We supply orchestras, schools and concert halls with stage equipment, and we want a folding music stand of our own with a tilting desk.
Players set it up, adjust it and pack it away for every rehearsal, so it gets daily handling.

1. We need 50,000 stands a year.
2. The desk must hold an open part or folder up to 430 mm wide, 305 mm high and 35 mm thick, weighing up to 2.5 kg and centred on the desk.
3. With the desk at a reading tilt of 25° from upright, the ledge must come down to 750 mm above the floor or lower. From its lowest position it must rise by at least 450 mm and stay at any height between.
4. The desk must stay at any angle from 15° off upright to flat, with the full load on it.
5. Once set up by hand, the stand must not sink when someone leans on the desk with 100 N, straight above the middle of the base, on top of the full load.
6. At full height and full load, at any of these desk angles, it must stay upright on a 5° slope facing any way.
7. It may take up no more than 800 mm across on the floor, because players sit close together.
8. It may weigh no more than 4.5 kg.
9. Packed for transport, nothing may be longer than 780 mm.
10. One person must be able to set it up, adjust it and pack it without tools.
11. It is used indoors, and travels in vans and waits in damp store rooms. It must be dark all over for the stage, and must not scratch or mark polished wooden floors.

## Design

**What the stand has to carry**

The stand weighs about 3.8 kg, or 37 N. With 25 N of music and a 100 N lean, the floor carries 162 N, or 54 N per foot on three feet.

The desk is about 175,000 mm² of 1 mm steel, so 1.4 kg. Laid flat, it puts the music 86 mm and its own centre about 61 mm from the tilt axis: 25 × 0.086 + 13 × 0.061 = 2.9 N m to hold.

A sideways push is limited by tipping. The loaded stand weighs 62 N and its nearest tipping line is 172 mm from the post, so toward that line a push of more than 10.6 N m at the floor tips it. Toward a foot it takes twice that, but at full height only about half of it reaches the middle of the post.

**1. Packing length decides where the stand comes apart**

I make a post of two tubes on a folding tripod, with a desk that lifts off. Folded, the stand is about 690 mm long. If the desk stayed on and swung down to its stop, the packet would be about 815 mm long, over the limit. Three tubes would pack shorter, but need a second height clamp, and two already fit.

**2. One slider spreads three legs**

Legs with separate locks would need three actions. Instead, a hub slides on the post, each leg pivots in a fork of the hub, and a brace ties each leg to the post's lower end. Pushing the hub down to a stop pin spreads all three.

- The legs are 20 x 1 mm tube, 352 mm long, at 28° to the floor. The feet stand on a 690 mm circle.
- Each foot's 54 N acts 166 mm outside the brace's pivot: 9 N m, or 34 MPa in the leg.
- Each brace pulls with 54 × 305 / 114 = 145 N. Its 2.5 mm strip has 24.5 mm² beside the hole, so 6 MPa in plain tension.
- The braces rise 18.6° toward the legs, so they carry 3 × 145 × sin 18.6° = 139 N of the 162 N. The hub's clamp holds the other 23 N or so.

The hub's M6 knob presses a nylon pad on the post, which keeps the steel stud off the coating. At 1 N m it pushes with 1 / (0.2 × 0.006) = 830 N. At a friction of 0.2, the pad alone holds about 165 N.

**3. Height without steps, on a thin tube**

A pin in a row of holes would give steps. A knob screwed into the tube would find less than one M8 thread in the 1.2 mm wall. I use a slit ABS collar on the 30 mm outer tube, with six jaws that close on the 25 mm inner tube.

At 2 N m the M8 knob pulls with 2 / (0.2 × 0.008) = 1,250 N. The band heels on the outer tube below the screw, so the jaws get about half. They then hold about 2π × 625 × 0.2 = 785 N, against some 150 N from the lean, the music and the raised parts. This is an estimate, still to be tested.

**4. Stock tubes do not nest closely**

The inner tube has 1.3 mm of air on each side in the outer one. With only the jaws as a guide, the raised desk could rock about 15 mm each way. Two acetal half shells on the inner tube's lower end cut the gap to 0.2 mm, and the rock to about 3 mm.

The shells are also the end stops. They meet the jaws with 50 mm of inner tube still in the outer tube, and land on a steel liner at the bottom. The stroke is 585 − 50 − 15 − 1 = 519 mm. At full height, 10.6 N m gives about 210 N at the shells' ends, 21 MPa in the inner tube's full section and about 23 MPa beside its upper peg holes.

**5. A desk that holds any angle and still comes off**

One central friction joint would carry all 2.9 N m and hold a 485 mm desk at one point. I use two joints, on brackets whose ears stand 156 mm apart. Each has a rubber washer between the ear and a steel plug in the end of a cross tube, and an M8 knob outside.

Each joint needs 1.45 N m at a mean radius of 10.6 mm. At a friction of 0.5 that takes about 275 N of clamping, or 0.45 N m on the knob. The axis lies 42 mm behind the desk's face, which leaves about 18 mm for fingers.

A socket welded under the cross tube drops over a 20.3 mm neck. An M6 knob presses into a groove in the neck; backed off a turn, it lets the desk lift away. The neck is an aluminium casting riveted into the inner tube, so that it can have a solid web behind the groove.

**6. The sheet that carries the music**

The desk is 485 x 340 mm with a 47 mm ledge. Its 48 holes of 23 mm take off 0.16 kg at the top, where mass counts most against tipping. The two lower rows keep to the sides and leave a plain field for the brackets. A 7 mm deep rim stiffens the top and sides.

**Making 50,000 a year**

- Desk, brackets and braces: stamped steel DC01. One bracket and one brace shape serve every position.
- Post tubes, legs, liner, cross tube and socket: sawn S235 tube, drilled or notched where needed. Sliding fits leave room for powder coat.
- End plugs: cold headed and tapped, without undercuts.
- Neck: die cast A380, cored from both ends with draft.
- Collar and hub: moulded ABS. Knobs: glass-filled nylon moulded over hexagon bolts. Pad: glass-filled nylon.
- Stop shells: moulded acetal, gated on the toe's end face, away from the sliding faces.
- Feet: moulded rubber. Friction washers: die-cut rubber.
- Bought: bolts, nuts, washers, the collar's screw, weld nut, weld pin, 15 semi-tubular rivets and one blind rivet. All but the weld nut and pin are zinc plated and black passivated, and so is the liner.

**Order of assembly**

1. Weld the nut to the socket, the socket and plugs to the cross tube, and the stop pin to the outer tube. Then coat them, with threads masked, and wax only the threads, as the plugs' flanges must grip.
2. Put the flange nut and pad into the hub, and slide it down the outer tube from the top.
3. Rivet on the legs and braces, with the liner in the tube's end. Push on the feet and fit the hub's knob.
4. Lay the shells on the inner tube and lower it in. The outer tube now keeps them on.
5. Snap on the collar, press in its nuts, set its lower screw to 0.7 N m and fit the height knob.
6. Rivet the neck into the inner tube.
7. Put the rubber washers, brackets and knobs on the plugs, then rivet the desk to the brackets. The pilots reach into both ears, so the desk cannot come off sideways afterwards.
8. Set the desk on the neck and lock it.

**Check against the brief**

1. Volume: the processes suit 50,000 a year; output is to be tested.
2. Music size: met, 485 x 340 mm with a 47 mm ledge, for 430 x 305 x 35 mm. The 2.5 kg load: to be tested; the sums above allow it.
3. Height: the range is met, ledge at 674 to 1,193 mm (lowest at most 750), stroke 519 mm (at least 450). Staying at any height rests on the collar's grip, to be tested (see 5).
4. Tilt: the range is met, from past upright to beyond flat. Holding is to be tested; it needs about 0.45 N m per knob.
5. 100 N lean: to be tested. By estimate the collar holds 785 N against 150 N, and the hub 165 N against 23 N.
6. Slope: about 7° at worst, with the desk flat: (172 − 48) / 1,020 mm. An estimate, to be tested.
7. Floor space: met, about 710 mm over the feet; 800 mm allowed.
8. Mass: met, about 3.8 kg of at most 4.5 kg.
9. Packed length: met, about 690 mm against 780 mm.
10. No tools: met; every adjustment has a knob. Daily handling: not shown; wear of the jaws, hub pad, rubber washers and pivots must be tested over repeated use.
11. Dark finish: met, every piece is painted or passivated black, or is of black plastic or rubber. Damp: to be tested. A liner and fasteners that were only blackened would rust first, and so would the head's masked threads if left bare. So the liner and fasteners are zinc plated and black passivated, which costs a little more, and the masked threads are waxed. Before release the torques of the knobs and the collar's screw must be checked on threads so treated. Floor marks: to be tested.

**Trade-offs I accept**

- The 50 mm overlap at full height is the least I allow.
- The nut of the collar's lower screw bears on about 37 mm² of ABS. At 0.7 N m that is already 16 MPa, so the line needs a torque driver. The height knob's nut presses harder: 1,250 N on about 62 mm², or 20 MPa. Creep under both nuts must be worked out before release; if it is too much, they need wider seats.
- The ledge flares to 494 mm, 9 mm wider than the desk.
- The separate neck costs an extra piece and a rivet.
- Heavier folders, of 5 kg say, need a test before anyone promises them.

**Open point**

Nothing lifts the desk when the height knob is loosened, and if the player's hand slips, 150 − 100 = 50 N of raised parts and music can fall up to 519 mm toward the hand on the knob. A drag that held this would take a pull of 50 + 50 = 100 N to raise the desk, and so lift the 62 N stand off the floor; instead, the collar has HOLD DESK moulded beside the knob, in raised letters 7 mm high. They are black on black, and the knob's grip can hide the first letters from the player, so they are easy to miss, and a slip stays a risk. This is not settled: the column needs a brake that drags only on the way down, or the buyer must say whether the warning is enough. I have no answer yet.

design.py (build123d, millimetres) builds the pieces and their assembly, and ends with product, the parts list, where each made piece names the folder of its shop programs. Its other words: bodies: what moves as one, the first standing still; joins: how the copies of a body hold; joints: a tree, each at 0 in the pose drawn; after: joints that move first; holds_by: the pair that keeps a setting, or hand, or load; lifted: off the floor for this move; stops: copies that meet at the end of a range; loops: pins that close a linkage; order: each copy with the way it comes from, and how far; show: about six seconds of the product at work; set: formed after fitting; comes_out: pulls right out; carries: the load of its use; yearly: how many are made in a year; spec: the ratings, loads, sizes and flows of such a product. Part 1 of 2:

FILE: design.py
"""Orchestra music stand: perforated tilting desk, telescoping post, folding tripod."""
from math import acos, asin, copysign, cos, degrees, radians, sin, sqrt, tan

from build123d import *


# Desk: x across, y up from the ledge, z toward the player, front face on z = 0
DESK_W, DESK_H, DESK_T = 485, 340, 1
DESK_CORNER = 20
DESK_BEND = 2  # inner radius of rim and ledge
RIM = 7  # depth of the rim that is turned back
RIM_END, RIM_RUN_OUT = 37, 8  # the rim runs out above the ledge
LEDGE_W, LEDGE, LEDGE_ANGLE, LEDGE_CORNER = 494, 47, 85, 28
HOLE_D, HOLE_PITCH, HOLE_TOP = 23, 45, 307
HOLE_COLUMNS, HOLE_ROWS, FULL_ROWS, SIDE_COLUMNS = 10, 6, 4, 2
DESK_RIVET_X, DESK_RIVET_Y, DESK_RIVET_PITCH = 107.5, 120, 16.5
TILT = 25  # from upright
TILT_FORWARD, TILT_BACK = -18.8, 160.1  # where the desk meets the post and the lock knob

# Post
LEG_WALL, POST_WALL = 1, 1.2
OUTER_D, OUTER_L = 30, 585
INNER_D, INNER_TOP = 25, 849
INNER_L = 620
NECK_D, NECK_CONE = 20.3, 4.5
GROOVE_W, GROOVE_DEPTH = 7, 0.7  # the lock knob's tip lies in the neck's groove
SPIGOT_SHANK, SPIGOT_WALL, SPIGOT_WEB, SPIGOT_RIVET_Z, CORE_DRAFT = 40, 2.6, 5, -20, 1.5
BORE_PLAY = 0.4  # of whatever slips into a tube; these have a scarfed seam and a bore within 0.2
OVERLAP, SHELL_TOE, SHELL_GAP, SHELL_PLAY = 50, 1, 5, 0.15  # two stop shells keep this much of the inner tube in the outer one
PEG_D, PEG_HOLE, PEG_Z = 6, 6.2, (12, 38)  # each shell is pegged to the inner tube
STOP_PIN_D, STOP_PIN_L = 6, 5  # on the back of the outer tube, where the hub stops
LINER_D, LINER_WALL, LINER_L = 27, 2, 15  # backs the post's rivets and stops the column

# Head and tilt joint
AXIS_Z, AXIS_UP, AXIS_BACK = 915.5, 84, 42  # the tilt axis: above the floor, up the desk, and behind it with room for fingers round the knobs
CROSS_D, CROSS_WALL = 25, 1.5
SOCKET_D, SOCKET_WALL, SOCKET_Z, SOCKET_HORN = 25, 2, 859, 6.5
LOCK_Z = 874
WELD_NUT_AF, WELD_NUT_H, WELD_NUT_PILOT, WELD_NUT_SPIGOT, WELD_NUT_HOLE = 11, 5, 7.9, 0.75, 8  # DIN 929 M6
PLUG_FLANGE, PLUG_FLANGE_T, PLUG_SHANK = 30, 3, 10
PILOT_D, PILOT_L, PILOT_PLAY = 12, 2.7, 0.3  # carries friction washer and ear, and ends 0.5 short of the knob's washer
FRICTION_T, FRICTION_BORE, FRICTION_SQUEEZE = 2, 11.6, 0.3  # the rubber is drawn at its free size
BRACKET_T, BRACKET_BEND, BRACKET_EDGE, BRACKET_CORNER = 1.5, 1.5, 10, 5
EAR_X, EAR_R, EAR_TIP, EAR_END = 78, 15, 22, 10

# Collar: slit toward -y, knob toward +x, z = 0 between its bands
COLLAR_D, COLLAR_UP, COLLAR_DOWN, COLLAR_TURN = 38, 39, 26, -37
BEAD_D, BEAD_H, MID_BEAD_Z = 40.5, 4, 4
SLIT, CROSS_SLIT, CROSS_SLIT_Z = 3, 2, 0.5
LUG_Y, LUG_ROOT, LUG_WEB, HEAD_POCKET = -23.5, -12, 11, 4.5
UPPER_LUG_D, UPPER_LUG_L, UPPER_LUG_Z = 19.5, 13, 20
LOWER_LUG_D, LOWER_LUG_L, LOWER_LUG_Z = 18.5, 12, -11
NUT_POCKET = {6: 5, 8: 6.5}
SLIDE_PLAY, SEAT_PLAY = 0.35, 0.15  # on the diameter, with room for the powder coat
JAWS, JAW_W, SLIT_JAW_W, JAW_Z = 6, 7, 13, 30  # the jaws rest on the outer tube's end and grip the inner tube
SEAT_TOP, RELIEF = 7, 0.9  # the upper band heels on the outer tube below its screw and is clear of it above, so the jaws take half the pull
BARB_D, BARB_H, BARB_HOLE, BARB_Z = 7, 0.8, 7.5, -13  # two barbs lock the lower band in the outer tube
WARNING_DOT, WARNING_PITCH, WARNING_RISE, WARNING_Z = 1.6, 1.4, 0.5, 21.5  # the dots overlap, and the letters stay lower than the beads
WARNING = ("X.X XXX X.. XX.",
           "X.X X.X X.. X.X",
           "XXX X.X X.. X.X",
           "X.X X.X X.. X.X",
           "X.X XXX XXX XX.",
           "",
           "",
           "XX. XXX XXX X.X",
           "X.X X.. X.. X.X",
           "X.X XX. XXX XX.",
           "X.X X.. ..X X.X",
           "XX. XXX XXX X.X")

# Tripod: a leg along +x, its brace on the -y side
TRIPOD_TURN = -93
LEG_D, LEG_L, LEG_TAIL, LEG_ANGLE = 20, 352, 10, 28
PIVOT_R, LEG_PIVOTS = 40, 157  # hub pivot from the post's axis; from there to the brace's pivot
BRACE_SPAN, BRACE_W, BRACE_T, BRACE_FLAT, BRACE_BEND = 188.5, 15, 2.5, 50, 2.5
POST_RIVET_UP = 9
PIVOT_PLAY = 0.2
LEG_FOLDED = 91.1  # where the feet meet the braces
LEG_SWING, BRACE_SWING = [0, 63.1], [0, 60.1]  # over the hub's whole travel
FOOT_L, FOOT_MOUTH, FOOT_BULGE, FOOT_END, FOOT_TAPER, FOOT_EDGE = 38, 24, 30.5, 20, 15, 1.5
FOOT_RINGS, FOOT_STEP, FOOT_DISH = 4, 0.6, 13
FOOT_FLOOR, FOOT_GRIP = 9, 0.9

# Hub: z = 0 at the legs' pivots
HUB_TIP, ARM_W, HUB_BLEND = 52, 31, 20
HUB_BOTTOM, HUB_TIP_TOP, HUB_MID_TOP, HUB_TOP, HUB_STEP = -10, 18, 25.5, 30.5, 2
FORK_W, FORK_TOP = 21, 11.5
HUB_WALL, SLEEVE_WALL, NUT_FLOOR, HUB_PLAY = 3.5, 3, 2, 0.5
HUB_KNOB_TURN, HUB_KNOB_Z = 60, 8.5
BOSS_W, BOSS_END, BOSS_TOP, HUB_NUT_R = 21, 34, 20, 28.5
PAD_W, PAD_H, PAD_FLOOR, PAD_FACE_R, PAD_PEG, PAD_BACK, PAD_PLAY = 16, 18, 3.5, 14.5, 6.3, 21.5, 0.5

# Knobs: z = 0 at the stem's end, stud toward -z
LARGE_KNOB = dict(thread=8, flat=14.5, lobe=20.5, stem_d=14.5, stem=13, grip=15, dome=4.5, bolt=50, stud=28)
SMALL_KNOB = dict(thread=6, flat=12, lobe=16.5, stem_d=12, stem=9, grip=13.5, dome=3.5, bolt=40, stud=22)
KNOB_WALL, KNOB_RIB = 2.5, 1.6

# Standard parts
HEXAGON = {6: (10, 4, 5.2), 8: (13, 5.3, 6.8)}  # ISO 4017 and 4032: across flats, head, nut
CLEARANCE = {6: 6.6, 8: 9}
NUT_PLAY, NUT_GRIP, NUT_RIB_R = 0.2, 0.2, 0.8
WASHER = {6: (6.4, 12), 8: (8.4, 16)}  # ISO 7089: bore, outside
WASHER_T = 1.6
FLANGE_NUT_D, FLANGE_NUT_H, FLANGE_NUT_EDGE, FLANGE_NUT_CONE = 14.2, 6, 1.1, 0.9  # DIN 6923 M6
SCREW_D, SCREW_L, SCREW_HEAD_D, SCREW_HEAD_H, SCREW_KEY = 6, 25, 10.5, 3.3, 4  # ISO 7380 M6x25; its tip stands proud of the far lug
RIVET_D, RIVET_HOLE, RIVET_BORE, RIVET_ROLL, RIVET_ROLL_H = 5, 5.2, 3.5, 7.5, 1.2
DESK_RIVET_HEAD, PIVOT_RIVET_HEAD, RIVET_HEAD_H = 9, 11, 1.5  # semi-tubular: oval head on the desk, truss head on the pivots
BLIND_D, BLIND_HOLE, BLIND_GRIP, BLIND_HEAD, BLIND_HEAD_H, BLIND_BULB, BLIND_BORE = 4.8, 5, 5.1, 10, 1.5, 7, 3  # ISO 15979 4.8x10
DRAFT = 1

# Worked out from the above
OUTER_BORE, INNER_BORE = OUTER_D - 2 * POST_WALL, INNER_D - 2 * POST_WALL
SHANK_D = INNER_BORE - BORE_PLAY
SHELL_D, SHELL_BORE = OUTER_BORE - BORE_PLAY, INNER_D + SHELL_PLAY
NUT_SLOT_Z = HUB_KNOB_Z - (FLANGE_NUT_D + NUT_PLAY) / 2
PAD_FACE_Z = sqrt(OUTER_D**2 - PAD_W**2) / 2 - sqrt(PAD_FACE_R**2 - PAD_W**2 / 4)
NECK_L = AXIS_Z - CROSS_D / 2 - INNER_TOP
PLUG_X = EAR_X - FRICTION_T + FRICTION_SQUEEZE
CROSS_L = 2 * (PLUG_X - PLUG_FLANGE_T)
FOOT_X = LEG_L - LEG_TAIL + FOOT_FLOOR
HUB_Z = (FOOT_X - FOOT_EDGE) * sin(radians(LEG_ANGLE)) + (FOOT_END / 2 - FOOT_EDGE) * cos(radians(LEG_ANGLE)) + FOOT_EDGE
KNEE_R, KNEE_Z = PIVOT_R + LEG_PIVOTS * cos(radians(LEG_ANGLE)), HUB_Z - LEG_PIVOTS * sin(radians(LEG_ANGLE))
BRACE_ANGLE = degrees(acos(KNEE_R / BRACE_SPAN))
POST_RIVET_Z = KNEE_Z - BRACE_SPAN * sin(radians(BRACE_ANGLE))
OUTER_Z = POST_RIVET_Z - POST_RIVET_UP
COLLAR_Z = OUTER_Z + OUTER_L - JAW_Z
INNER_Z = INNER_TOP - INNER_L
BRACE_MIDDLE = sqrt((BRACE_SPAN - 2 * BRACE_FLAT) ** 2 + ((OUTER_D - LEG_D) / 2) ** 2)
BRACE_CRANK = degrees(asin((OUTER_D - LEG_D) / 2 / BRACE_MIDDLE))
DESK_HOLES = [((column - (HOLE_COLUMNS - 1) / 2) * HOLE_PITCH, HOLE_TOP - row * HOLE_PITCH) for row in range(HOLE_ROWS) for column in range(HOLE_COLUMNS)
              if row < FULL_ROWS or not SIDE_COLUMNS <= column < HOLE_COLUMNS - SIDE_COLUMNS]
RIVET_GROUP = [(DESK_RIVET_X, DESK_RIVET_Y), (DESK_RIVET_X, DESK_RIVET_Y + DESK_RIVET_PITCH), (DESK_RIVET_X - DESK_RIVET_PITCH, DESK_RIVET_Y)]
DESK_RIVETS = [(side * x, y) for side in (1, -1) for x, y in RIVET_GROUP]
BRACKET_HOLES = [(x, end * (y - AXIS_UP)) for end in (1, -1) for x, y in RIVET_GROUP]  # a group at each end, so that one bracket serves both sides
BRACKET_L, BRACKET_X = 2 * (DESK_RIVET_Y + DESK_RIVET_PITCH + BRACKET_EDGE - AXIS_UP), DESK_RIVET_X + BRACKET_EDGE
GRIPS = {"Desk rivet": DESK_T + BRACKET_T, "Hub rivet": ARM_W, "Leg rivet": BRACE_T + LEG_D + 2 * PIVOT_PLAY,
         "Post rivet": BRACE_T + OUTER_D / 2 + 2 * PIVOT_PLAY - sqrt((LINER_D - 2 * LINER_WALL) ** 2 - RIVET_ROLL**2) / 2}
UP, DOWN = (Align.CENTER, Align.CENTER, Align.MIN), (Align.CENTER, Align.CENTER, Align.MAX)


def rounded(corners):
    """A face from corners (x, y) or (x, y, radius)."""
    with BuildSketch() as sketch:
        Polygon(*[corner[:2] for corner in corners], align=None)
        for x, y, radius in (corner for corner in corners if len(corner) == 3):
            fillet(sketch.vertices().sort_by_distance((x, y, 0))[0], radius)
    face = sketch.face()
    return face if face.normal_at().Z > 0 else -face


def turned(profile):
    """A solid of revolution about z, from corners (r, z) or (r, z, radius)."""
    with BuildPart() as part:
        with BuildSketch(Plane.XZ):
            add(rounded(profile))
        revolve(axis=Axis.Z)
    return part.part


def tube(d, wall, length):
    with BuildPart() as part:
        Cylinder(d / 2, length, align=UP)
        Hole(d / 2 - wall)
    return part.part


def desk_form(inset):
    """All that lies behind the desk's front face (inset 0) or its back face (inset DESK_T)."""
    half, flare, depth, slope = DESK_W / 2 - inset, 15, 30, 1 / tan(radians(LEDGE_ANGLE))
    knee = RIM_END - inset * tan(radians(22.5))
    side = [(half + flare, -depth), (half + flare, knee - flare), (half, knee, RIM_RUN_OUT + inset), (half, DESK_H - inset, DESK_CORNER - inset)]
    root = DESK_T - inset * tan(radians(LEDGE_ANGLE / 2))
    with BuildPart() as form:
        with BuildSketch(Plane.XY.offset(-inset)):
            add(rounded(side + [(-x, *rest) for x, *rest in reversed(side)]))
        extrude(amount=inset - depth)
        fillet([edge for edge in form.edges().group_by(Axis.Z)[-1] if edge.center().Y > knee - flare], DESK_BEND + DESK_T - inset)
        with BuildSketch(Plane.YZ):
            add(rounded([(-depth, -depth), (RIM_END / 4, -depth), (RIM_END / 4, -inset), (root, -inset, DESK_BEND + inset),
                         (root - (LEDGE + 10 + inset) * slope, LEDGE + 10), (-depth, LEDGE + 10)]))
        extrude(amount=half + flare, both=True)
    return form.part


def make_desk():
    with BuildPart() as desk:
        add(desk_form(0))
        add(desk_form(DESK_T), mode=Mode.SUBTRACT)
        with BuildSketch(Plane.XZ):  # width, and the ledge's round corners
            add(rounded([(-LEDGE_W / 2, -RIM - 1), (LEDGE_W / 2, -RIM - 1), (LEDGE_W / 2, LEDGE, LEDGE_CORNER), (-LEDGE_W / 2, LEDGE, LEDGE_CORNER)]))
        extrude(amount=2 * DESK_H, both=True, mode=Mode.INTERSECT)
        with BuildSketch(Plane.YZ):  # the rim's depth and run-out
            Polygon((-LEDGE, -DESK_T - 1), (RIM_END - RIM_RUN_OUT, -DESK_T - 1), (RIM_END, -RIM), (DESK_H + 1, -RIM), (DESK_H + 1, LEDGE + 1), (-LEDGE, LEDGE + 1), align=None)
        extrude(amount=LEDGE_W, both=True, mode=Mode.INTERSECT)
        with Locations(*DESK_HOLES):
            Hole(HOLE_D / 2)
        with Locations(*DESK_RIVETS):
            Hole(RIVET_HOLE / 2)
    return desk.part


def ear_outline():
    """The free edge of the bracket's ear, as (along the desk, behind it, radius)."""
    tip = AXIS_BACK + EAR_R
    return [(-BRACKET_L / 2, EAR_END, BRACKET_CORNER), (-EAR_TIP / 2, tip, EAR_R), (EAR_TIP / 2, tip, EAR_R), (BRACKET_L / 2, EAR_END, BRACKET_CORNER)]


def make_bracket():
    half, back = BRACKET_L / 2, -DESK_T - BRACKET_T
    with BuildPart() as bracket:
        with BuildSketch(Plane.XZ):
            add(rounded([(BRACKET_X, -DESK_T), (EAR_X, -DESK_T, BRACKET_BEND + BRACKET_T), (EAR_X, -2 * AXIS_BACK), (EAR_X + BRACKET_T, -2 * AXIS_BACK),
                         (EAR_X + BRACKET_T, back, BRACKET_BEND), (BRACKET_X, back)]))
        extrude(amount=half, both=True)
        fillet(bracket.edges().filter_by(Axis.Z).group_by(Axis.X)[-1], BRACKET_CORNER)
        with BuildSketch(Plane.YZ):
            add(rounded([(-half, 0), *[(y, -depth, radius) for y, depth, radius in ear_outline()], (half, 0)]))
            with Locations((0, -AXIS_BACK)):
                Circle((PILOT_D + PILOT_PLAY) / 2, mode=Mode.SUBTRACT)
        extrude(amount=BRACKET_X, mode=Mode.INTERSECT)
        with Locations(*BRACKET_HOLES):
            Hole(RIVET_HOLE / 2)
    return bracket.part


def make_cross_tube():
    return tube(CROSS_D, CROSS_WALL, CROSS_L)


def make_socket():  # z = 0 on the tilt axis
    with BuildPart() as socket:
        with Locations((0, 0, SOCKET_Z - AXIS_Z)):
            add(tube(SOCKET_D, SOCKET_WALL, AXIS_Z - SOCKET_Z - SOCKET_HORN))
        Cylinder(CROSS_D / 2, 2 * SOCKET_D, rotation=(0, 90, 0), mode=Mode.SUBTRACT)
        with Locations((0, 0, LOCK_Z - AXIS_Z)):
            Cylinder(WELD_NUT_HOLE / 2, SOCKET_D, rotation=(-90, 0, 0), align=UP, mode=Mode.SUBTRACT)
    return socket.part


def end_plug_outline():
    shank = (CROSS_D - 2 * CROSS_WALL - BORE_PLAY) / 2
    return [(PILOT_D / 2, PILOT_L, 0.2), (PILOT_D / 2, 0, 0.2), (PLUG_FLANGE / 2, 0, 0.5), (PLUG_FLANGE / 2, -PLUG_FLANGE_T, 0.5),
            (shank, -PLUG_FLANGE_T, 0.2), (shank, -PLUG_FLANGE_T - PLUG_SHANK, 1)]


def make_end_plug():  # tapped M8 through
    bore = LARGE_KNOB["thread"] / 2
    return turned([(bore, PILOT_L), *end_plug_outline(), (bore, -PLUG_FLANGE_T - PLUG_SHANK)])


def make_friction_washer():
    return tube(PLUG_FLANGE, (PLUG_FLANGE - FRICTION_BORE) / 2, FRICTION_T)


def drilled_for_braces(d, wall, length):
    with BuildPart() as part:
        add(tube(d, wall, length))
        with Locations((0, 0, POST_RIVET_UP)), PolarLocations(0, 3):
            Cylinder(RIVET_HOLE / 2, d, rotation=(90, 0, 0), align=UP, mode=Mode.SUBTRACT)
    return part.part


def make_outer_tube():
    with BuildPart() as outer:
        add(drilled_for_braces(OUTER_D, POST_WALL, OUTER_L))
        with Locations(Pos(0, 0, COLLAR_Z + BARB_Z - OUTER_Z) * Rot(0, 0, COLLAR_TURN - TRIPOD_TURN)):  # for the collar's barbs
            Cylinder(BARB_HOLE / 2, 2 * OUTER_D, rotation=(0, 90, 0), mode=Mode.SUBTRACT)
    return outer.part


def make_stop_pin():
    return turned([(0, 0), (STOP_PIN_D / 2, 0), (STOP_PIN_D / 2, STOP_PIN_L, 0.8), (0, STOP_PIN_L)])


def make_liner():
    return drilled_for_braces(LINER_D, LINER_WALL, LINER_L)


def make_inner_tube():
    with BuildPart() as inner:
        add(tube(INNER_D, POST_WALL, INNER_L))
        with Locations(*[(0, 0, z) for z in PEG_Z]):  # for the stop shells
            Cylinder(PEG_HOLE / 2, 2 * INNER_D, rotation=(90, 0, 0), mode=Mode.SUBTRACT)
        with Locations((0, 0, INNER_L + SPIGOT_RIVET_Z)):  # for the spigot's rivet
            Cylinder(BLIND_HOLE / 2, INNER_D, rotation=(-90, 0, 0), align=UP, mode=Mode.SUBTRACT)
    return inner.part


def spigot_core(outside, mouth):
    """A bore, from one end of the spigot to the web that backs the groove."""
    web, radius = LOCK_Z - INNER_TOP, outside / 2 - SPIGOT_WALL
    floor = web + copysign(SPIGOT_WEB / 2, mouth - web)
    return [(0, floor), (radius - abs(mouth - floor) * tan(radians(CORE_DRAFT)), floor, 1.5), (radius, mouth)]


def spigot_casting():
    neck, shank, low, high = NECK_D / 2, SHANK_D / 2, LOCK_Z - INNER_TOP - GROOVE_W / 2, LOCK_Z - INNER_TOP + GROOVE_W / 2
    groove = [(neck, low - GROOVE_DEPTH), (neck - GROOVE_DEPTH, low), (neck - GROOVE_DEPTH, high), (neck, high + GROOVE_DEPTH)]
    return turned([*spigot_core(SHANK_D, -SPIGOT_SHANK), (shank, -SPIGOT_SHANK, 1), (shank, 0), (INNER_D / 2, 0), (INNER_D / 2, 1), (neck, NECK_CONE, 1.5),
                   *groove, (neck, NECK_L, 1), *reversed(spigot_core(NECK_D, NECK_L))])


def make_spigot():
    with BuildPart() as spigot:
        add(spigot_casting())
        with Locations((0, 0, SPIGOT_RIVET_Z)):
            Cylinder(BLIND_HOLE / 2, INNER_D, rotation=(-90, 0, 0), align=UP, mode=Mode.SUBTRACT)
    return spigot.part


def shell_bore():
    return [(INNER_BORE / 2, -SHELL_TOE), (INNER_BORE / 2, 0), (SHELL_BORE / 2, 0), (SHELL_BORE / 2, OVERLAP)]


def make_stop_shell():  # z = 0 on the inner tube's end, which stands on its toe
    with BuildPart() as shell:
        add(turned([*shell_bore(), (SHELL_D / 2, OVERLAP), (SHELL_D / 2, -SHELL_TOE, 0.5)]))
        split(bisect_by=Plane.XZ.offset(-SHELL_GAP / 2), keep=Keep.BOTTOM)
        with BuildSketch(Plane.XZ.offset(-SHELL_BORE / 2 - 0.3)), Locations(*[(0, z) for z in PEG_Z]):
            Circle(PEG_D / 2)
        extrude(amount=POST_WALL + 0.8)
    return shell.part


def jaw_zone():
    """The strips in which the collar's jaws stand; the slit halves the widest."""
    with BuildPart() as zone:
        with BuildSketch():
            with PolarLocations(BEAD_D / 4, JAWS, -90):
                Rectangle(BEAD_D / 2, JAW_W)
            with Locations((0, -BEAD_D / 4)):
                Rectangle(SLIT_JAW_W, BEAD_D / 2)
        extrude(amount=COLLAR_UP, both=True)
    return zone.part

def collar_bore():
    """The room for both tubes: cored from below under the jaws, and from above between them, down to the seat."""
    seat, relief, lean = (OUTER_D + SEAT_PLAY) / 2, (OUTER_D + RELIEF) / 2, tan(radians(DRAFT / 2))
    with BuildPart() as barbs:  # square above, with a lead-in below
        with Locations((0, 0, BARB_Z)):
            Cylinder(BARB_D / 2, COLLAR_D, rotation=(0, 90, 0))
        add(turned([(0, BARB_Z - BARB_D), (seat + 2 * BARB_H, BARB_Z - BARB_D), (seat - BARB_H, BARB_Z + 0.5), (seat - BARB_H, 0), (0, 0)]), mode=Mode.SUBTRACT)
    with BuildPart() as under:
        with Locations((0, 0, JAW_Z)):
            Cone(relief + (COLLAR_DOWN + JAW_Z) * lean, relief, COLLAR_DOWN + JAW_Z, align=DOWN)
        add(jaw_zone(), mode=Mode.INTERSECT)
    with BuildPart() as room:
        with Locations((0, 0, SEAT_TOP)):
            Cone(relief, relief + (COLLAR_UP - SEAT_TOP) * lean, COLLAR_UP - SEAT_TOP, align=UP)
        add(jaw_zone(), mode=Mode.SUBTRACT)
        add(under.part)
        Cylinder((INNER_D + SLIDE_PLAY) / 2, COLLAR_UP, align=UP)
        with Locations((0, 0, SEAT_TOP)):
            Cylinder(seat, COLLAR_DOWN + SEAT_TOP, align=DOWN)
        add(barbs.part, mode=Mode.SUBTRACT)
    return room.part


def collar_slit():
    with BuildPart() as slit:
        with BuildSketch(Plane.XY.offset(-COLLAR_DOWN)):
            flare = -2 * LUG_Y * tan(radians(DRAFT / 2))
            Polygon((-SLIT / 2 + flare / 2, 0), (-SLIT / 2 - flare / 2, 2 * LUG_Y), (SLIT / 2 + flare / 2, 2 * LUG_Y), (SLIT / 2 - flare / 2, 0), align=None)
        extrude(amount=COLLAR_DOWN + COLLAR_UP)
    return slit.part

def collar_warning():
    """HOLD DESK in raised letters beside the height knob, on the side that one mould half draws off."""
    middle, centre = (len(WARNING[0]) - 1) / 2, (len(WARNING) - 1) / 2
    dots = [((column - middle) * WARNING_PITCH, WARNING_Z + (centre - row) * WARNING_PITCH)
            for row, line in enumerate(WARNING) for column, mark in enumerate(line) if mark == "X"]
    with BuildPart() as letters:
        with BuildSketch(Plane.YZ), Locations(*dots):
            Rectangle(WARNING_DOT, WARNING_DOT)
        extrude(amount=COLLAR_D)
        Cylinder(COLLAR_D / 2 + WARNING_RISE, 2 * COLLAR_UP, mode=Mode.INTERSECT)
    return letters.part


def make_collar():
    body, bead, low, high = COLLAR_D / 2, BEAD_D / 2, -COLLAR_DOWN, COLLAR_UP
    beads = [corner for z in (low, MID_BEAD_Z, high - BEAD_H) for corner in ((body, z), (bead, z + 0.3, 1.1), (bead, z + BEAD_H - 0.3, 1.1), (body, z + BEAD_H))]
    lugs = ((UPPER_LUG_D, UPPER_LUG_L, UPPER_LUG_Z, LARGE_KNOB["thread"]), (LOWER_LUG_D, LOWER_LUG_L, LOWER_LUG_Z, SCREW_D))
    with BuildPart() as collar:
        add(turned([(0, low), *beads, (0, high)]))
        add(collar_warning())
        for diameter, length, z, _ in lugs:
            with BuildSketch(Plane.YZ), Locations((LUG_Y, z)):
                Circle(diameter / 2)
                Rectangle(LUG_ROOT - LUG_Y, LUG_WEB, align=(Align.MIN, Align.CENTER))
            extrude(amount=length, both=True, taper=DRAFT)
        add(collar_bore(), mode=Mode.SUBTRACT)
        add(collar_slit(), mode=Mode.SUBTRACT)
        with BuildSketch(Plane.YZ), Locations((-COLLAR_D / 2, CROSS_SLIT_Z)):  # the cross slit lets each band close alone
            SlotOverall(COLLAR_D, CROSS_SLIT)
        extrude(amount=COLLAR_D / 2 + 2, both=True, taper=-DRAFT / 2, mode=Mode.SUBTRACT)
        for _, length, z, thread in lugs:
            with BuildSketch(Plane.YZ), Locations((LUG_Y, z)):
                Circle(CLEARANCE[thread] / 2)
            extrude(amount=length, both=True, taper=-DRAFT, mode=Mode.SUBTRACT)
            with BuildSketch(Plane.YZ.offset(NUT_POCKET[thread] - length)), Locations((LUG_Y, z)):  # the nut is pressed in over three crush ribs
                RegularPolygon((HEXAGON[thread][0] + NUT_PLAY / 2) / 2, 6, major_radius=False, rotation=30)
                with PolarLocations(HEXAGON[thread][0] / 2 - NUT_GRIP + NUT_RIB_R, 3, 180):
                    Circle(NUT_RIB_R, mode=Mode.SUBTRACT)
            extrude(amount=-length, taper=-DRAFT / 2, mode=Mode.SUBTRACT)
        with BuildSketch(Plane.YZ.offset(LOWER_LUG_L - HEAD_POCKET)), Locations((LUG_Y, LOWER_LUG_Z)):  # for the screw's head and washer
            Circle((WASHER[SCREW_D][1] + 0.6) / 2)
        extrude(amount=LOWER_LUG_L, taper=-DRAFT, mode=Mode.SUBTRACT)
    return collar.part


def star(width, blend, tip):
    """The hub's plan: three arms, blended where they meet."""
    crotch = width / 2 * tan(radians(30))
    arm = [(crotch, -width / 2, blend), (tip, -width / 2, 1.5), (tip, width / 2, 1.5)]
    return rounded([(x * cos(a) - y * sin(a), x * sin(a) + y * cos(a), r) for a in map(radians, (0, 120, 240)) for x, y, r in arm])


def hub_dome(drop):
    """All that lies under the hub's domed top, lowered by drop."""
    with BuildPart() as dome:
        with BuildSketch(Plane.XZ):
            with BuildLine():
                crown = ThreePointArc((OUTER_D / 2 + 1.5, HUB_TOP - drop), (HUB_TIP * 2 / 3, HUB_MID_TOP - drop), (HUB_TIP + 5, HUB_TIP_TOP - 2.5 - drop))
                Polyline(crown @ 1, (HUB_TIP + 5, HUB_BOTTOM), (0, HUB_BOTTOM), (0, HUB_TOP - drop), crown @ 0)
            make_face()
        revolve(axis=Axis.Z)
    return dome.part


def hub_room():
    """What the hub's core forms from below: bore, forks, the pad's pocket and the hollow under the nut."""
    base, height = Plane.XY.offset(HUB_BOTTOM), HUB_TOP - HUB_BOTTOM
    bore = (OUTER_D + HUB_PLAY) / 2 + height * tan(radians(DRAFT / 2))
    with BuildPart() as room:
        with BuildSketch(base):
            add(star(FORK_W + 1.5, HUB_BLEND + HUB_WALL, HUB_TIP - HUB_WALL))
            Circle(bore + SLEEVE_WALL, mode=Mode.SUBTRACT)
            with PolarLocations(OUTER_D / 2, 1, HUB_KNOB_TURN):  # leaves two webs that tie the knob's boss to the sleeve
                Rectangle(OUTER_D, PAD_W + 2 * PAD_PLAY + 2 * SLEEVE_WALL, mode=Mode.SUBTRACT)
        extrude(amount=height, taper=DRAFT / 2)
        with BuildSketch(base), PolarLocations(OUTER_D / 2, 1, HUB_KNOB_TURN):
            RectangleRounded(2 * (PAD_FLOOR + PAD_PLAY), PAD_W + 2 * PAD_PLAY, 0.5)
        extrude(amount=height, taper=DRAFT / 2)
        add(hub_dome(HUB_WALL + HUB_STEP / 2), mode=Mode.INTERSECT)
        with BuildSketch(base):
            with PolarLocations(HUB_TIP - HUB_WALL, 3):
                Rectangle(2 * HUB_WALL + 1, FORK_W + 0.4)
        extrude(amount=FORK_TOP - HUB_BOTTOM, taper=DRAFT / 2)
        with BuildSketch(base):
            Circle(bore)
        extrude(amount=height, taper=DRAFT / 2)
        with BuildSketch(base), PolarLocations((BOSS_END - HUB_WALL) / 2, 1, HUB_KNOB_TURN):
            Rectangle(BOSS_END - HUB_WALL, BOSS_W - 2 * SLEEVE_WALL)
        extrude(amount=NUT_SLOT_Z - NUT_FLOOR - HUB_BOTTOM, taper=DRAFT / 2)
    return room.part


def hub_moulding():
    base, height = Plane.XY.offset(HUB_BOTTOM), HUB_TOP - HUB_BOTTOM
    lean = -HUB_BOTTOM * tan(radians(DRAFT))
    with BuildPart() as panel:  # the raised panel on top
        with BuildSketch(base):
            add(star(ARM_W + 2 * lean - 2 * HUB_STEP, HUB_BLEND + HUB_STEP, HUB_TIP + lean - 0.5))
        extrude(amount=height, taper=DRAFT)
        add(hub_dome(0), mode=Mode.INTERSECT)
        fillet(panel.faces().sort_by(Axis.Z)[-2].outer_wire().edges(), HUB_STEP / 2)
    with BuildPart() as hub:
        with BuildSketch(base):
            add(star(ARM_W + 2 * lean, HUB_BLEND, HUB_TIP + lean))
        extrude(amount=height, taper=DRAFT)
        add(hub_dome(HUB_STEP), mode=Mode.INTERSECT)
        add(panel.part)
        with BuildSketch(base), PolarLocations(BOSS_END / 2, 1, HUB_KNOB_TURN):
            RectangleRounded(BOSS_END, BOSS_W, 3)
        extrude(amount=BOSS_TOP - HUB_BOTTOM, taper=DRAFT / 2)
        add(hub_room(), mode=Mode.SUBTRACT)
        with BuildSketch(Plane.XY.offset(NUT_SLOT_Z)), PolarLocations(HUB_NUT_R, 1, HUB_KNOB_TURN):  # the nut drops in from above, its flange outward
            for length, width in ((FLANGE_NUT_H, HEXAGON[6][0]), (FLANGE_NUT_EDGE + FLANGE_NUT_CONE, FLANGE_NUT_D)):
                Rectangle(length + NUT_PLAY, width + NUT_PLAY, align=(Align.MAX, Align.CENTER))
        extrude(amount=BOSS_TOP, taper=-DRAFT / 2, mode=Mode.SUBTRACT)
    return hub.part


def make_hub():
    with BuildPart() as hub:
        add(hub_moulding())
        with Locations((0, 0, HUB_KNOB_Z)), PolarLocations(0, 1, HUB_KNOB_TURN):
            Cylinder(CLEARANCE[SMALL_KNOB["thread"]] / 2, BOSS_END + 1, rotation=(0, 90, 0), align=UP, mode=Mode.SUBTRACT)
        with PolarLocations(PIVOT_R, 3):
            Cylinder(RIVET_HOLE / 2, ARM_W + 2, rotation=(90, 0, 0), mode=Mode.SUBTRACT)
    return hub.part


def make_hub_pad():  # z = 0 on the post's axis; the post keeps its peg in the stud's hole
    with BuildPart() as pad:
        with BuildSketch(Plane.XY.offset(OUTER_D / 4)):
            RectangleRounded(PAD_H, PAD_W, 1)
        extrude(amount=OUTER_D / 2, taper=DRAFT / 2)
        Cylinder(OUTER_D / 2 + PAD_FLOOR, 2 * PAD_H, rotation=(0, 90, 0), mode=Mode.INTERSECT)
        with BuildSketch(Plane.XY.offset(OUTER_D / 2)):
            Circle(PAD_PEG / 2)
        extrude(amount=PAD_BACK - OUTER_D / 2, taper=DRAFT / 2)
        with Locations((0, 0, PAD_FACE_Z)):  # a little more curved than the tube, so that the load is spread to its edges
            Cylinder(PAD_FACE_R, 2 * PAD_H, rotation=(0, 90, 0), mode=Mode.SUBTRACT)
    return pad.part


def make_leg():  # z = 0 at the hub's pivot
    with BuildPart() as leg:
        with Locations((0, 0, -LEG_TAIL)):
            add(tube(LEG_D, LEG_WALL, LEG_L))
        with Locations((0, 0, 0), (0, 0, LEG_PIVOTS)):
            Cylinder(RIVET_HOLE / 2, 2 * LEG_D, rotation=(90, 0, 0), mode=Mode.SUBTRACT)
    return leg.part


def make_brace():  # slightly cranked, so that it lies flat on both post and leg
    crank, reach = radians(BRACE_CRANK), BRACE_FLAT + BRACE_W
    with BuildPart() as brace:
        with BuildSketch(Plane.XZ):
            with BuildLine():
                x, z = BRACE_MIDDLE / 2 + reach * cos(crank), reach * sin(crank)
                FilletPolyline((-x, -z), (-BRACE_MIDDLE / 2, 0), (BRACE_MIDDLE / 2, 0), (x, z), radius=BRACE_BEND + BRACE_T / 2)
            trace(line_width=BRACE_T)
        extrude(amount=BRACE_W, both=True)
        with BuildSketch(Plane.XY.rotated((0, -BRACE_CRANK, 0))):
            SlotCenterToCenter(BRACE_SPAN, BRACE_W)
            with GridLocations(BRACE_SPAN, 0, 2, 1):
                Circle(RIVET_HOLE / 2, mode=Mode.SUBTRACT)
        extrude(amount=BRACE_W, both=True, mode=Mode.INTERSECT)
    return brace.part


def foot_bore():
    bore = (LEG_D - FOOT_GRIP) / 2
    return [(0, -FOOT_FLOOR), (bore, -FOOT_FLOOR), (bore, 1 - FOOT_L), (bore + 0.6, -FOOT_L)]


def make_foot():  # z = 0 at the closed end
    pitch, fall = FOOT_TAPER / (FOOT_RINGS + 1), (FOOT_BULGE - FOOT_END) / 2 / FOOT_RINGS
    rings = [(FOOT_BULGE / 2 - ring * fall + step, ring * pitch - FOOT_TAPER) for ring in range(1, FOOT_RINGS + 1) for step in (FOOT_STEP, 0)]
    return turned([*foot_bore(), (FOOT_MOUTH / 2, -FOOT_L, 0.6), (FOOT_BULGE / 2, -FOOT_TAPER), *rings, (FOOT_END / 2, 0, FOOT_EDGE),
                   (FOOT_DISH / 2, 0), (FOOT_DISH / 2 - FOOT_STEP, -FOOT_STEP), (0, -FOOT_STEP)])


def lobes(flat, lobe, corner):
    """A knob's outline: a triangle with its corners cut off."""
    with BuildSketch() as outline:
        RegularPolygon(flat, 3, major_radius=False)
        RegularPolygon(lobe, 3, major_radius=False, rotation=60, mode=Mode.INTERSECT)
        fillet(outline.vertices(), corner)
    return outline.sketch


def knob_coring(thread, flat, lobe, stem_d, stem, grip, dome, bolt, stud):  # hollow from behind, with a rib to each flat
    top, seat, head_r = stem + grip, bolt - stud, HEXAGON[thread][0] / sqrt(3) + KNOB_WALL - 0.5
    with BuildPart() as coring:
        with BuildSketch(Plane.XY.offset(stem)):
            add(lobes(flat - KNOB_WALL, lobe - KNOB_WALL, 1))
            with PolarLocations(flat, 3, 60):
                Rectangle(2 * flat, KNOB_RIB, mode=Mode.SUBTRACT)
            Circle(stem_d / 2, mode=Mode.SUBTRACT)
        extrude(amount=grip - KNOB_WALL, taper=DRAFT)
        add(turned([(0, stem), (stem_d / 2, stem), (stem_d / 2 + 0.3, seat - 2 * KNOB_WALL), (head_r, seat - KNOB_WALL), (head_r + 0.2, top), (0, top)]), mode=Mode.SUBTRACT)
    return coring.part


def knob(thread, flat, lobe, stem_d, stem, grip, dome, bolt, stud):
    top, seat = stem + grip, bolt - stud
    with BuildPart() as part:
        with BuildSketch(Plane.XY.offset(stem)):
            add(lobes(flat, lobe, 2))
        extrude(amount=grip, taper=DRAFT)
        fillet(part.edges().group_by(Axis.Z)[-1], 1)
        with BuildSketch(Plane.XZ):
            with BuildLine():
                crown = TangentArc((0, top + dome), (flat - 1.6, top), tangent=(1, 0))
                Polyline(crown @ 1, (stem_d / 2, stem), (stem_d / 2 - stem * tan(radians(DRAFT)), 0), (0, 0), crown @ 0)
            make_face()
        revolve(axis=Axis.Z)
        add(knob_coring(thread, flat, lobe, stem_d, stem, grip, dome, bolt, stud), mode=Mode.SUBTRACT)
        with Locations((0, 0, seat)):
            add(hex_bolt(thread, bolt), mode=Mode.SUBTRACT)
    return part.part


def make_large_knob():
    return knob(**LARGE_KNOB)


def make_small_knob():
    return knob(**SMALL_KNOB)


def hexagon(flats, height, chamfer_h):
    corner = flats / sqrt(3)
    with BuildPart() as part:
        with BuildSketch():
            RegularPolygon(flats / 2, 6, major_radius=False)
        extrude(amount=height)
        add(turned([(0, 0), (flats / 2 - 0.1, 0), (corner + 0.1, chamfer_h), (corner + 0.1, height - chamfer_h), (flats / 2 - 0.1, height), (0, height)]), mode=Mode.INTERSECT)
    return part.part


def hex_bolt(thread, length):  # ISO 4017
    with BuildPart() as bolt:
        add(hexagon(*HEXAGON[thread][:2], thread / 10))
        Cylinder(thread / 2, length, align=DOWN)
        chamfer(bolt.edges().group_by(Axis.Z)[0], 0.6)
    return bolt.part


def hex_nut(thread):  # ISO 4032
    with BuildPart() as nut:
        add(hexagon(*HEXAGON[thread][::2], thread / 10))
        Hole(thread / 2)
    return nut.part


def make_weld_nut():
    with BuildPart() as nut:
        add(hexagon(WELD_NUT_AF, WELD_NUT_H, 0.4))
        Cylinder(WELD_NUT_PILOT / 2, WELD_NUT_SPIGOT, align=DOWN)
        Hole(SMALL_KNOB["thread"] / 2)
    return nut.part


def make_flange_nut():
    flats = HEXAGON[6][0]
    with BuildPart() as nut:
        add(hexagon(flats, FLANGE_NUT_H, 0.6))
        add(turned([(0, 0), (FLANGE_NUT_D / 2, 0), (FLANGE_NUT_D / 2, FLANGE_NUT_EDGE), (flats / 2 - 0.1, FLANGE_NUT_EDGE + FLANGE_NUT_CONE), (0, FLANGE_NUT_EDGE + FLANGE_NUT_CONE)]))
        Hole(SMALL_KNOB["thread"] / 2)
    return nut.part


def make_collar_screw():
    with BuildPart() as screw:
        with BuildSketch(Plane.XZ):
            with BuildLine():
                dome = RadiusArc((SCREW_KEY / 2 + 0.4, SCREW_HEAD_H), (SCREW_HEAD_D / 2, 0.5), SCREW_D)
                Polyline(dome @ 1, (SCREW_HEAD_D / 2, 0), (0, 0), (0, SCREW_HEAD_H), dome @ 0)
            make_face()
        revolve(axis=Axis.Z)
        Cylinder(SCREW_D / 2, SCREW_L, align=DOWN)
        chamfer(screw.edges().group_by(Axis.Z)[0], 0.6)
        with BuildSketch(Plane.XY.offset(SCREW_HEAD_H)):
            RegularPolygon(SCREW_KEY / 2 + 0.02, 6, major_radius=False)
        extrude(amount=-2.1, mode=Mode.SUBTRACT)
    return screw.part


def washer(thread):
    bore, outside = WASHER[thread]
    return tube(outside, (outside - bore) / 2, WASHER_T)


def make_blind_rivet():  # as set, without the stump of its mandrel
    body, bore, end = BLIND_D / 2, BLIND_BORE / 2, -BLIND_GRIP - BLIND_D
    return turned([(bore, BLIND_HEAD_H), (BLIND_HEAD / 2, 0.7), (BLIND_HEAD / 2, 0), (body, 0), (body, -BLIND_GRIP), (BLIND_BULB / 2, -BLIND_GRIP - 0.6),
                   (BLIND_BULB / 2, -BLIND_GRIP - 2), (body, end), (bore, end)])


def rivet(grip, head):
    """A semi-tubular rivet as set: domed head above z = 0, rolled tail under the grip."""
    with BuildPart() as part:
        with BuildSketch(Plane.XZ):
            with BuildLine():
                dome = TangentArc((0, RIVET_HEAD_H), (head / 2, 0.4), tangent=(1, 0))
                roll = ThreePointArc((RIVET_ROLL / 2, -grip - 0.3), ((RIVET_ROLL + RIVET_BORE) / 4, -grip - RIVET_ROLL_H), (RIVET_BORE / 2, -grip - 0.3))
                Polyline(dome @ 1, (head / 2, 0), (RIVET_D / 2, 0), (RIVET_D / 2, -grip), (RIVET_ROLL / 2, -grip), roll @ 0)
                Polyline(roll @ 1, (RIVET_BORE / 2, 0.5 - grip), (0, 1.2 - grip), dome @ 0)
            make_face()
        revolve(axis=Axis.Z)
    return part.part


# Places
ALONG_X, ALONG_Y, TOWARD = Rot(0, 90, 0), Rot(-90, 0, 0), Rot(90, 0, 0)  # these turn z to +x, +y and -y
HEAD = Pos(0, 0, AXIS_Z)
DESK = HEAD * Rot(90 - TILT, 0, 0) * Pos(0, -AXIS_UP, AXIS_BACK)
SIDES = [HEAD * ALONG_X, HEAD * Rot(0, 0, 180) * ALONG_X]
TILT_KNOBS = [side * Pos(0, 0, EAR_X + BRACKET_T + WASHER_T) for side in SIDES]
LOCK = Pos(0, 0, LOCK_Z) * ALONG_Y
LOCK_KNOB = LOCK * Pos(0, 0, NECK_D / 2 - GROOVE_DEPTH + SMALL_KNOB["stud"]) * Rot(0, 0, 90)
COLLAR = Pos(0, 0, COLLAR_Z) * Rot(0, 0, COLLAR_TURN)
UPPER_LUG, LOWER_LUG = (COLLAR * Pos(0, LUG_Y, z) * ALONG_X for z in (UPPER_LUG_Z, LOWER_LUG_Z))
HEIGHT_KNOB = UPPER_LUG * Pos(0, 0, UPPER_LUG_L + WASHER_T) * Rot(0, 0, 90)
ARMS = [Rot(0, 0, TRIPOD_TURN + 120 * k) for k in range(3)]
HUB = Pos(0, 0, HUB_Z) * ARMS[0]
STOP_PIN = HUB * Pos(-OUTER_D / 2, 0, HUB_BOTTOM - STOP_PIN_D / 2) * Rot(0, -90, 0)
HUB_BOSS = HUB * Rot(0, 0, HUB_KNOB_TURN) * Pos(0, 0, HUB_KNOB_Z) * ALONG_X
HUB_KNOB = HUB_BOSS * Pos(0, 0, PAD_BACK + SMALL_KNOB["stud"]) * Rot(0, 0, 140)
LEGS = [arm * Pos(PIVOT_R, 0, HUB_Z) * Rot(0, 90 + LEG_ANGLE, 0) for arm in ARMS]
BRACES = [arm * Pos(KNEE_R / 2, -(OUTER_D + LEG_D) / 4 - PIVOT_PLAY - BRACE_T / 2, (KNEE_Z + POST_RIVET_Z) / 2) * Rot(0, -BRACE_ANGLE, 0) * TOWARD * Rot(0, BRACE_CRANK, 0) for arm in ARMS]
HUB_RIVETS = [arm * Pos(PIVOT_R, -ARM_W / 2, HUB_Z) * TOWARD for arm in ARMS]
LEG_RIVETS = [arm * Pos(KNEE_R, -LEG_D / 2 - BRACE_T - 2 * PIVOT_PLAY, KNEE_Z) * TOWARD for arm in ARMS]
POST_RIVETS = [arm * Pos(0, -OUTER_D / 2 - BRACE_T - 2 * PIVOT_PLAY, POST_RIVET_Z) * TOWARD for arm in ARMS]

if __name__ == "__main__":
    large_knob, small_knob, leg, brace, foot = make_large_knob(), make_small_knob(), make_leg(), make_brace(), make_foot()
    large_bolt, small_bolt = (hex_bolt(size["thread"], size["bolt"]) for size in (LARGE_KNOB, SMALL_KNOB))
    large_seat, small_seat = (Pos(0, 0, size["bolt"] - size["stud"]) for size in (LARGE_KNOB, SMALL_KNOB))
    desk_rivet = rivet(GRIPS["Desk rivet"], DESK_RIVET_HEAD)

    assembly = Compound(children=[
        Pos(0, 0, OUTER_Z) * ARMS[0] * make_outer_tube(),  # Outer tube-1
        STOP_PIN * make_stop_pin(),  # Stop pin-1
        Pos(0, 0, OUTER_Z) * ARMS[0] * make_liner(),  # Liner-1
        COLLAR * make_collar(),  # Collar-1
        LOWER_LUG * Pos(0, 0, LOWER_LUG_L - HEAD_POCKET) * washer(6),  # Small washer-1
        LOWER_LUG * Pos(0, 0, LOWER_LUG_L - HEAD_POCKET + WASHER_T) * make_collar_screw(),  # Collar screw-1
        LOWER_LUG * Pos(0, 0, NUT_POCKET[6] - LOWER_LUG_L - HEXAGON[6][2]) * hex_nut(6),  # Small nut-1
        UPPER_LUG * Pos(0, 0, NUT_POCKET[8] - UPPER_LUG_L - HEXAGON[8][2]) * hex_nut(8),  # Large nut-1
        *[place * large_knob for place in (HEIGHT_KNOB, *TILT_KNOBS)],  # Large knob
        *[place * large_seat * large_bolt for place in (HEIGHT_KNOB, *TILT_KNOBS)],  # Large bolt
        *[place * Pos(0, 0, -WASHER_T) * washer(8) for place in (HEIGHT_KNOB, *TILT_KNOBS)],  # Washer
        *[place * small_knob for place in (HUB_KNOB, LOCK_KNOB)],  # Small knob
        *[place * small_seat * small_bolt for place in (HUB_KNOB, LOCK_KNOB)],  # Small bolt
        HUB * make_hub(),  # Hub-1
        HUB_BOSS * make_hub_pad(),  # Hub pad-1
        HUB_BOSS * Pos(0, 0, HUB_NUT_R) * Rot(180, 0, 0) * make_flange_nut(),  # Flange nut-1
        *[place * leg for place in LEGS],  # Leg
        *[place * Pos(0, 0, FOOT_X) * foot for place in LEGS],  # Foot
        *[place * brace for place in BRACES],  # Brace
        *[place * rivet(GRIPS["Hub rivet"], PIVOT_RIVET_HEAD) for place in HUB_RIVETS],  # Hub rivet
        *[place * rivet(GRIPS["Leg rivet"], PIVOT_RIVET_HEAD) for place in LEG_RIVETS],  # Leg rivet
        *[place * rivet(GRIPS["Post rivet"], PIVOT_RIVET_HEAD) for place in POST_RIVETS],  # Post rivet
        Pos(0, 0, INNER_Z) * make_inner_tube(),  # Inner tube-1
        *[Pos(0, 0, INNER_Z) * Rot(0, 0, turn) * make_stop_shell() for turn in (0, 180)],  # Stop shell
        Pos(0, 0, INNER_TOP) * make_spigot(),  # Spigot-1
        Pos(0, INNER_D / 2, INNER_TOP + SPIGOT_RIVET_Z) * ALONG_Y * make_blind_rivet(),  # Blind rivet-1
        HEAD * make_socket(),  # Socket-1
        LOCK * Pos(0, 0, SOCKET_D / 2) * Rot(0, 0, 90) * make_weld_nut(),  # Weld nut-1
        SIDES[0] * Pos(0, 0, -CROSS_L / 2) * make_cross_tube(),  # Cross tube-1
        *[side * Pos(0, 0, PLUG_X) * make_end_plug() for side in SIDES],  # End plug
        *[side * Pos(0, 0, PLUG_X - FRICTION_SQUEEZE / 2) * make_friction_washer() for side in SIDES],  # Friction washer
        DESK * make_desk(),  # Desk-1
        *[DESK * Pos(0, AXIS_UP) * Rot(0, 0, turn) * make_bracket() for turn in (0, 180)],  # Bracket
        *[DESK * Pos(x, y) * desk_rivet for x, y in DESK_RIVETS],  # Desk rivet
    ])

BLACK_STEEL = {"material": "mild steel S235", "finish": "black paint"}
BLACK_SHEET = {"material": "steel DC01", "finish": "black paint"}
BLACK_ZINC = "black zinc-plated steel"  # zinc plated, then black passivated
LOOSE = -360  # a knob, backed off one turn
FOLDED_KNEE = PIVOT_R + LEG_PIVOTS * cos(radians(LEG_FOLDED))
FOLD = [0, POST_RIVET_Z + sqrt(BRACE_SPAN**2 - FOLDED_KNEE**2) + LEG_PIVOTS * sin(radians(LEG_FOLDED)) - HUB_Z]
LIFT = [OUTER_Z + LINER_L + SHELL_TOE - INNER_Z, OUTER_Z + OUTER_L - OVERLAP - INNER_Z]
THREE, SIX = (1, 2, 3), range(1, 7)


def at(place):
    return list(place.position)


def way(place, sign=1):
    return list(Plane(place).z_dir * sign)


def put(copies, direction, travel):
    return {"put": copies.split(", "), "from": direction, "travel": travel}


def knob_joint(name, on, place, pitch, turns):
    return {"name": name, "type": "screw", "on": on, "moves": name, "at": at(place), "axis": way(place, -1), "pitch": pitch, "range": [turns * LOOSE, 0], "comes_out": True}


def knob_group(size, number, place):  # the grip is moulded round the bolt, not put on it
    return {"group": f"{size} knob {number}", "steps": [{"put": [f"{size} bolt-{number}"]}, put(f"{size} knob-{number}", way(place), 40)]}


def bought_rivet(name, head):
    grip = round(GRIPS[name], 1)
    return {"bought": f"semi-tubular rivet {RIVET_D} x {round(grip + 3)}, {head}, steel, grips {grip:.1f}", "material": "steel", "finish": BLACK_ZINC, "set": True}


product = {
    "name": "Orchestra music stand",
    "yearly": 50000,
    "pieces": {
        "Desk": {"folder": "desk", **BLACK_SHEET},
        "Bracket": {"folder": "bracket", **BLACK_SHEET},
        "Brace": {"folder": "brace", **BLACK_SHEET},
        "Outer tube": {"folder": "outer_tube", **BLACK_STEEL},
        "Liner": {"folder": "liner", "material": "mild steel S235", "finish": BLACK_ZINC},
        "Inner tube": {"folder": "inner_tube", **BLACK_STEEL},
        "Leg": {"folder": "leg", **BLACK_STEEL},
        "Cross tube": {"folder": "cross_tube", **BLACK_STEEL},
        "Socket": {"folder": "socket", **BLACK_STEEL},
        "Spigot": {"folder": "spigot", "material": "aluminium A380", "finish": "black paint"},
        "End plug": {"folder": "end_plug", "material": "cold-heading steel C10C", "finish": "black paint",
                     "threads": [{"male": False, "d": 8, "pitch": 1.25, "from": [0, 0, PILOT_L], "to": [0, 0, -PLUG_FLANGE_T - PLUG_SHANK]}]},
        "Collar": {"folder": "collar", "material": "ABS", "finish": "black plastic"},
        "Hub": {"folder": "hub", "material": "ABS", "finish": "black plastic"},
        "Large knob": {"folder": "large_knob", "material": "PA6-GF30", "finish": "black plastic"},
        "Small knob": {"folder": "small_knob", "material": "PA6-GF30", "finish": "black plastic"},
        "Hub pad": {"folder": "hub_pad", "material": "PA6-GF30", "finish": "black plastic"},
        "Stop shell": {"folder": "stop_shell", "material": "acetal (POM)", "finish": "black plastic"},
        "Foot": {"folder": "foot", "material": "rubber", "finish": "black rubber"},
        "Friction washer": {"folder": "friction_washer", "material": "rubber", "finish": "black rubber"},
        "Large bolt": {"bought": "ISO4017 M8x50", "finish": BLACK_ZINC},
        "Small bolt": {"bought": "ISO4017 M6x40", "finish": BLACK_ZINC},
        "Collar screw": {"bought": "ISO7380 M6x25", "finish": BLACK_ZINC},
        "Large nut": {"bought": "ISO4032 M8", "finish": BLACK_ZINC},
        "Small nut": {"bought": "ISO4032 M6", "finish": BLACK_ZINC},
        "Washer": {"bought": "ISO7089 M8", "finish": BLACK_ZINC},
        "Small washer": {"bought": "ISO7089 M6", "finish": BLACK_ZINC},
        "Flange nut": {"bought": "flange nut M6, smooth, class 8, DIN 6923", "material": "steel, class 8", "finish": BLACK_ZINC,
                       "threads": [{"male": False, "d": 6, "pitch": 1, "from": [0, 0, 0], "to": [0, 0, FLANGE_NUT_H]}]},
        "Weld nut": {"bought": "hexagon weld nut M6, DIN 929, unplated", **BLACK_STEEL,  # coated with the welded head
                     "threads": [{"male": False, "d": 6, "pitch": 1, "from": [0, 0, -WELD_NUT_SPIGOT], "to": [0, 0, WELD_NUT_H]}]},
        "Stop pin": {"bought": "plain weld pin 6 x 5, unplated", **BLACK_STEEL},  # coated with the outer tube
        "Blind rivet": {"bought": "steel blind rivet 4.8 x 10, dome, grip 4 to 6", "material": "mild steel", "finish": BLACK_ZINC, "set": True},
        "Desk rivet": bought_rivet("Desk rivet", "oval head"),
        **{name: bought_rivet(name, f"truss head {PIVOT_RIVET_HEAD}") for name in ("Hub rivet", "Leg rivet", "Post rivet")},  # set to a stop, so that the pivots stay free
    },
    "bodies": {
        "post": ["Outer tube-1", "Stop pin-1", "Liner-1"],
        "column": ["Inner tube-1", "Spigot-1", "Blind rivet-1", "Stop shell-1", "Stop shell-2"],
        "head": ["Socket-1", "Weld nut-1", "Cross tube-1", "End plug-1", "End plug-2", "Friction washer-1", "Friction washer-2", "Washer-2", "Washer-3"],  # the washers ride loose on the studs
        "desk": ["Desk-1", "Bracket-1", "Bracket-2", *[f"Desk rivet-{k}" for k in SIX]],
        "hub": ["Hub-1", "Hub pad-1", "Flange nut-1", *[f"Hub rivet-{k}" for k in THREE]],  # pad and nut float a few tenths in their pockets
        **{f"leg {k}": [f"Leg-{k}", f"Foot-{k}", f"Leg rivet-{k}"] for k in THREE},
        **{f"brace {k}": [f"Brace-{k}"] for k in THREE},
        **{name: [f"Large knob-{k}", f"Large bolt-{k}"] for k, name in enumerate(("height knob", "right knob", "left knob"), 1)},
        **{name: [f"Small knob-{k}", f"Small bolt-{k}"] for k, name in enumerate(("hub knob", "lock knob"), 1)},
    },
    "joins": [
        ["Collar-1", "Outer tube-1", "clamp"],  # both bands are drawn as moulded, before their screws draw them shut
        ["Collar-1", "Outer tube-1", "snap"],  # the lower band's screw, set to 0.7 N m, then keeps the barbs in their holes
        ["Large nut-1", "Collar-1", "press"],
        ["Small nut-1", "Collar-1", "press"],  # both over crush ribs
        ["Stop pin-1", "Outer tube-1", "weld"],  # stud welded
        ["Socket-1", "Cross tube-1", "weld"],  # MIG, round the saddle
        ["Weld nut-1", "Socket-1", "weld"],  # MIG, at the two corners that lie on the tube
        *[[f"End plug-{k}", "Cross tube-1", "weld"] for k in (1, 2)],  # MIG, behind the flange
        *[[f"Foot-{k}", f"Leg-{k}", "press"] for k in THREE],  # stretched over the tube
        *[[f"Large knob-{k}", f"Large bolt-{k}", "overmould"] for k in THREE],
        *[[f"Small knob-{k}", f"Small bolt-{k}", "overmould"] for k in (1, 2)],
    ],
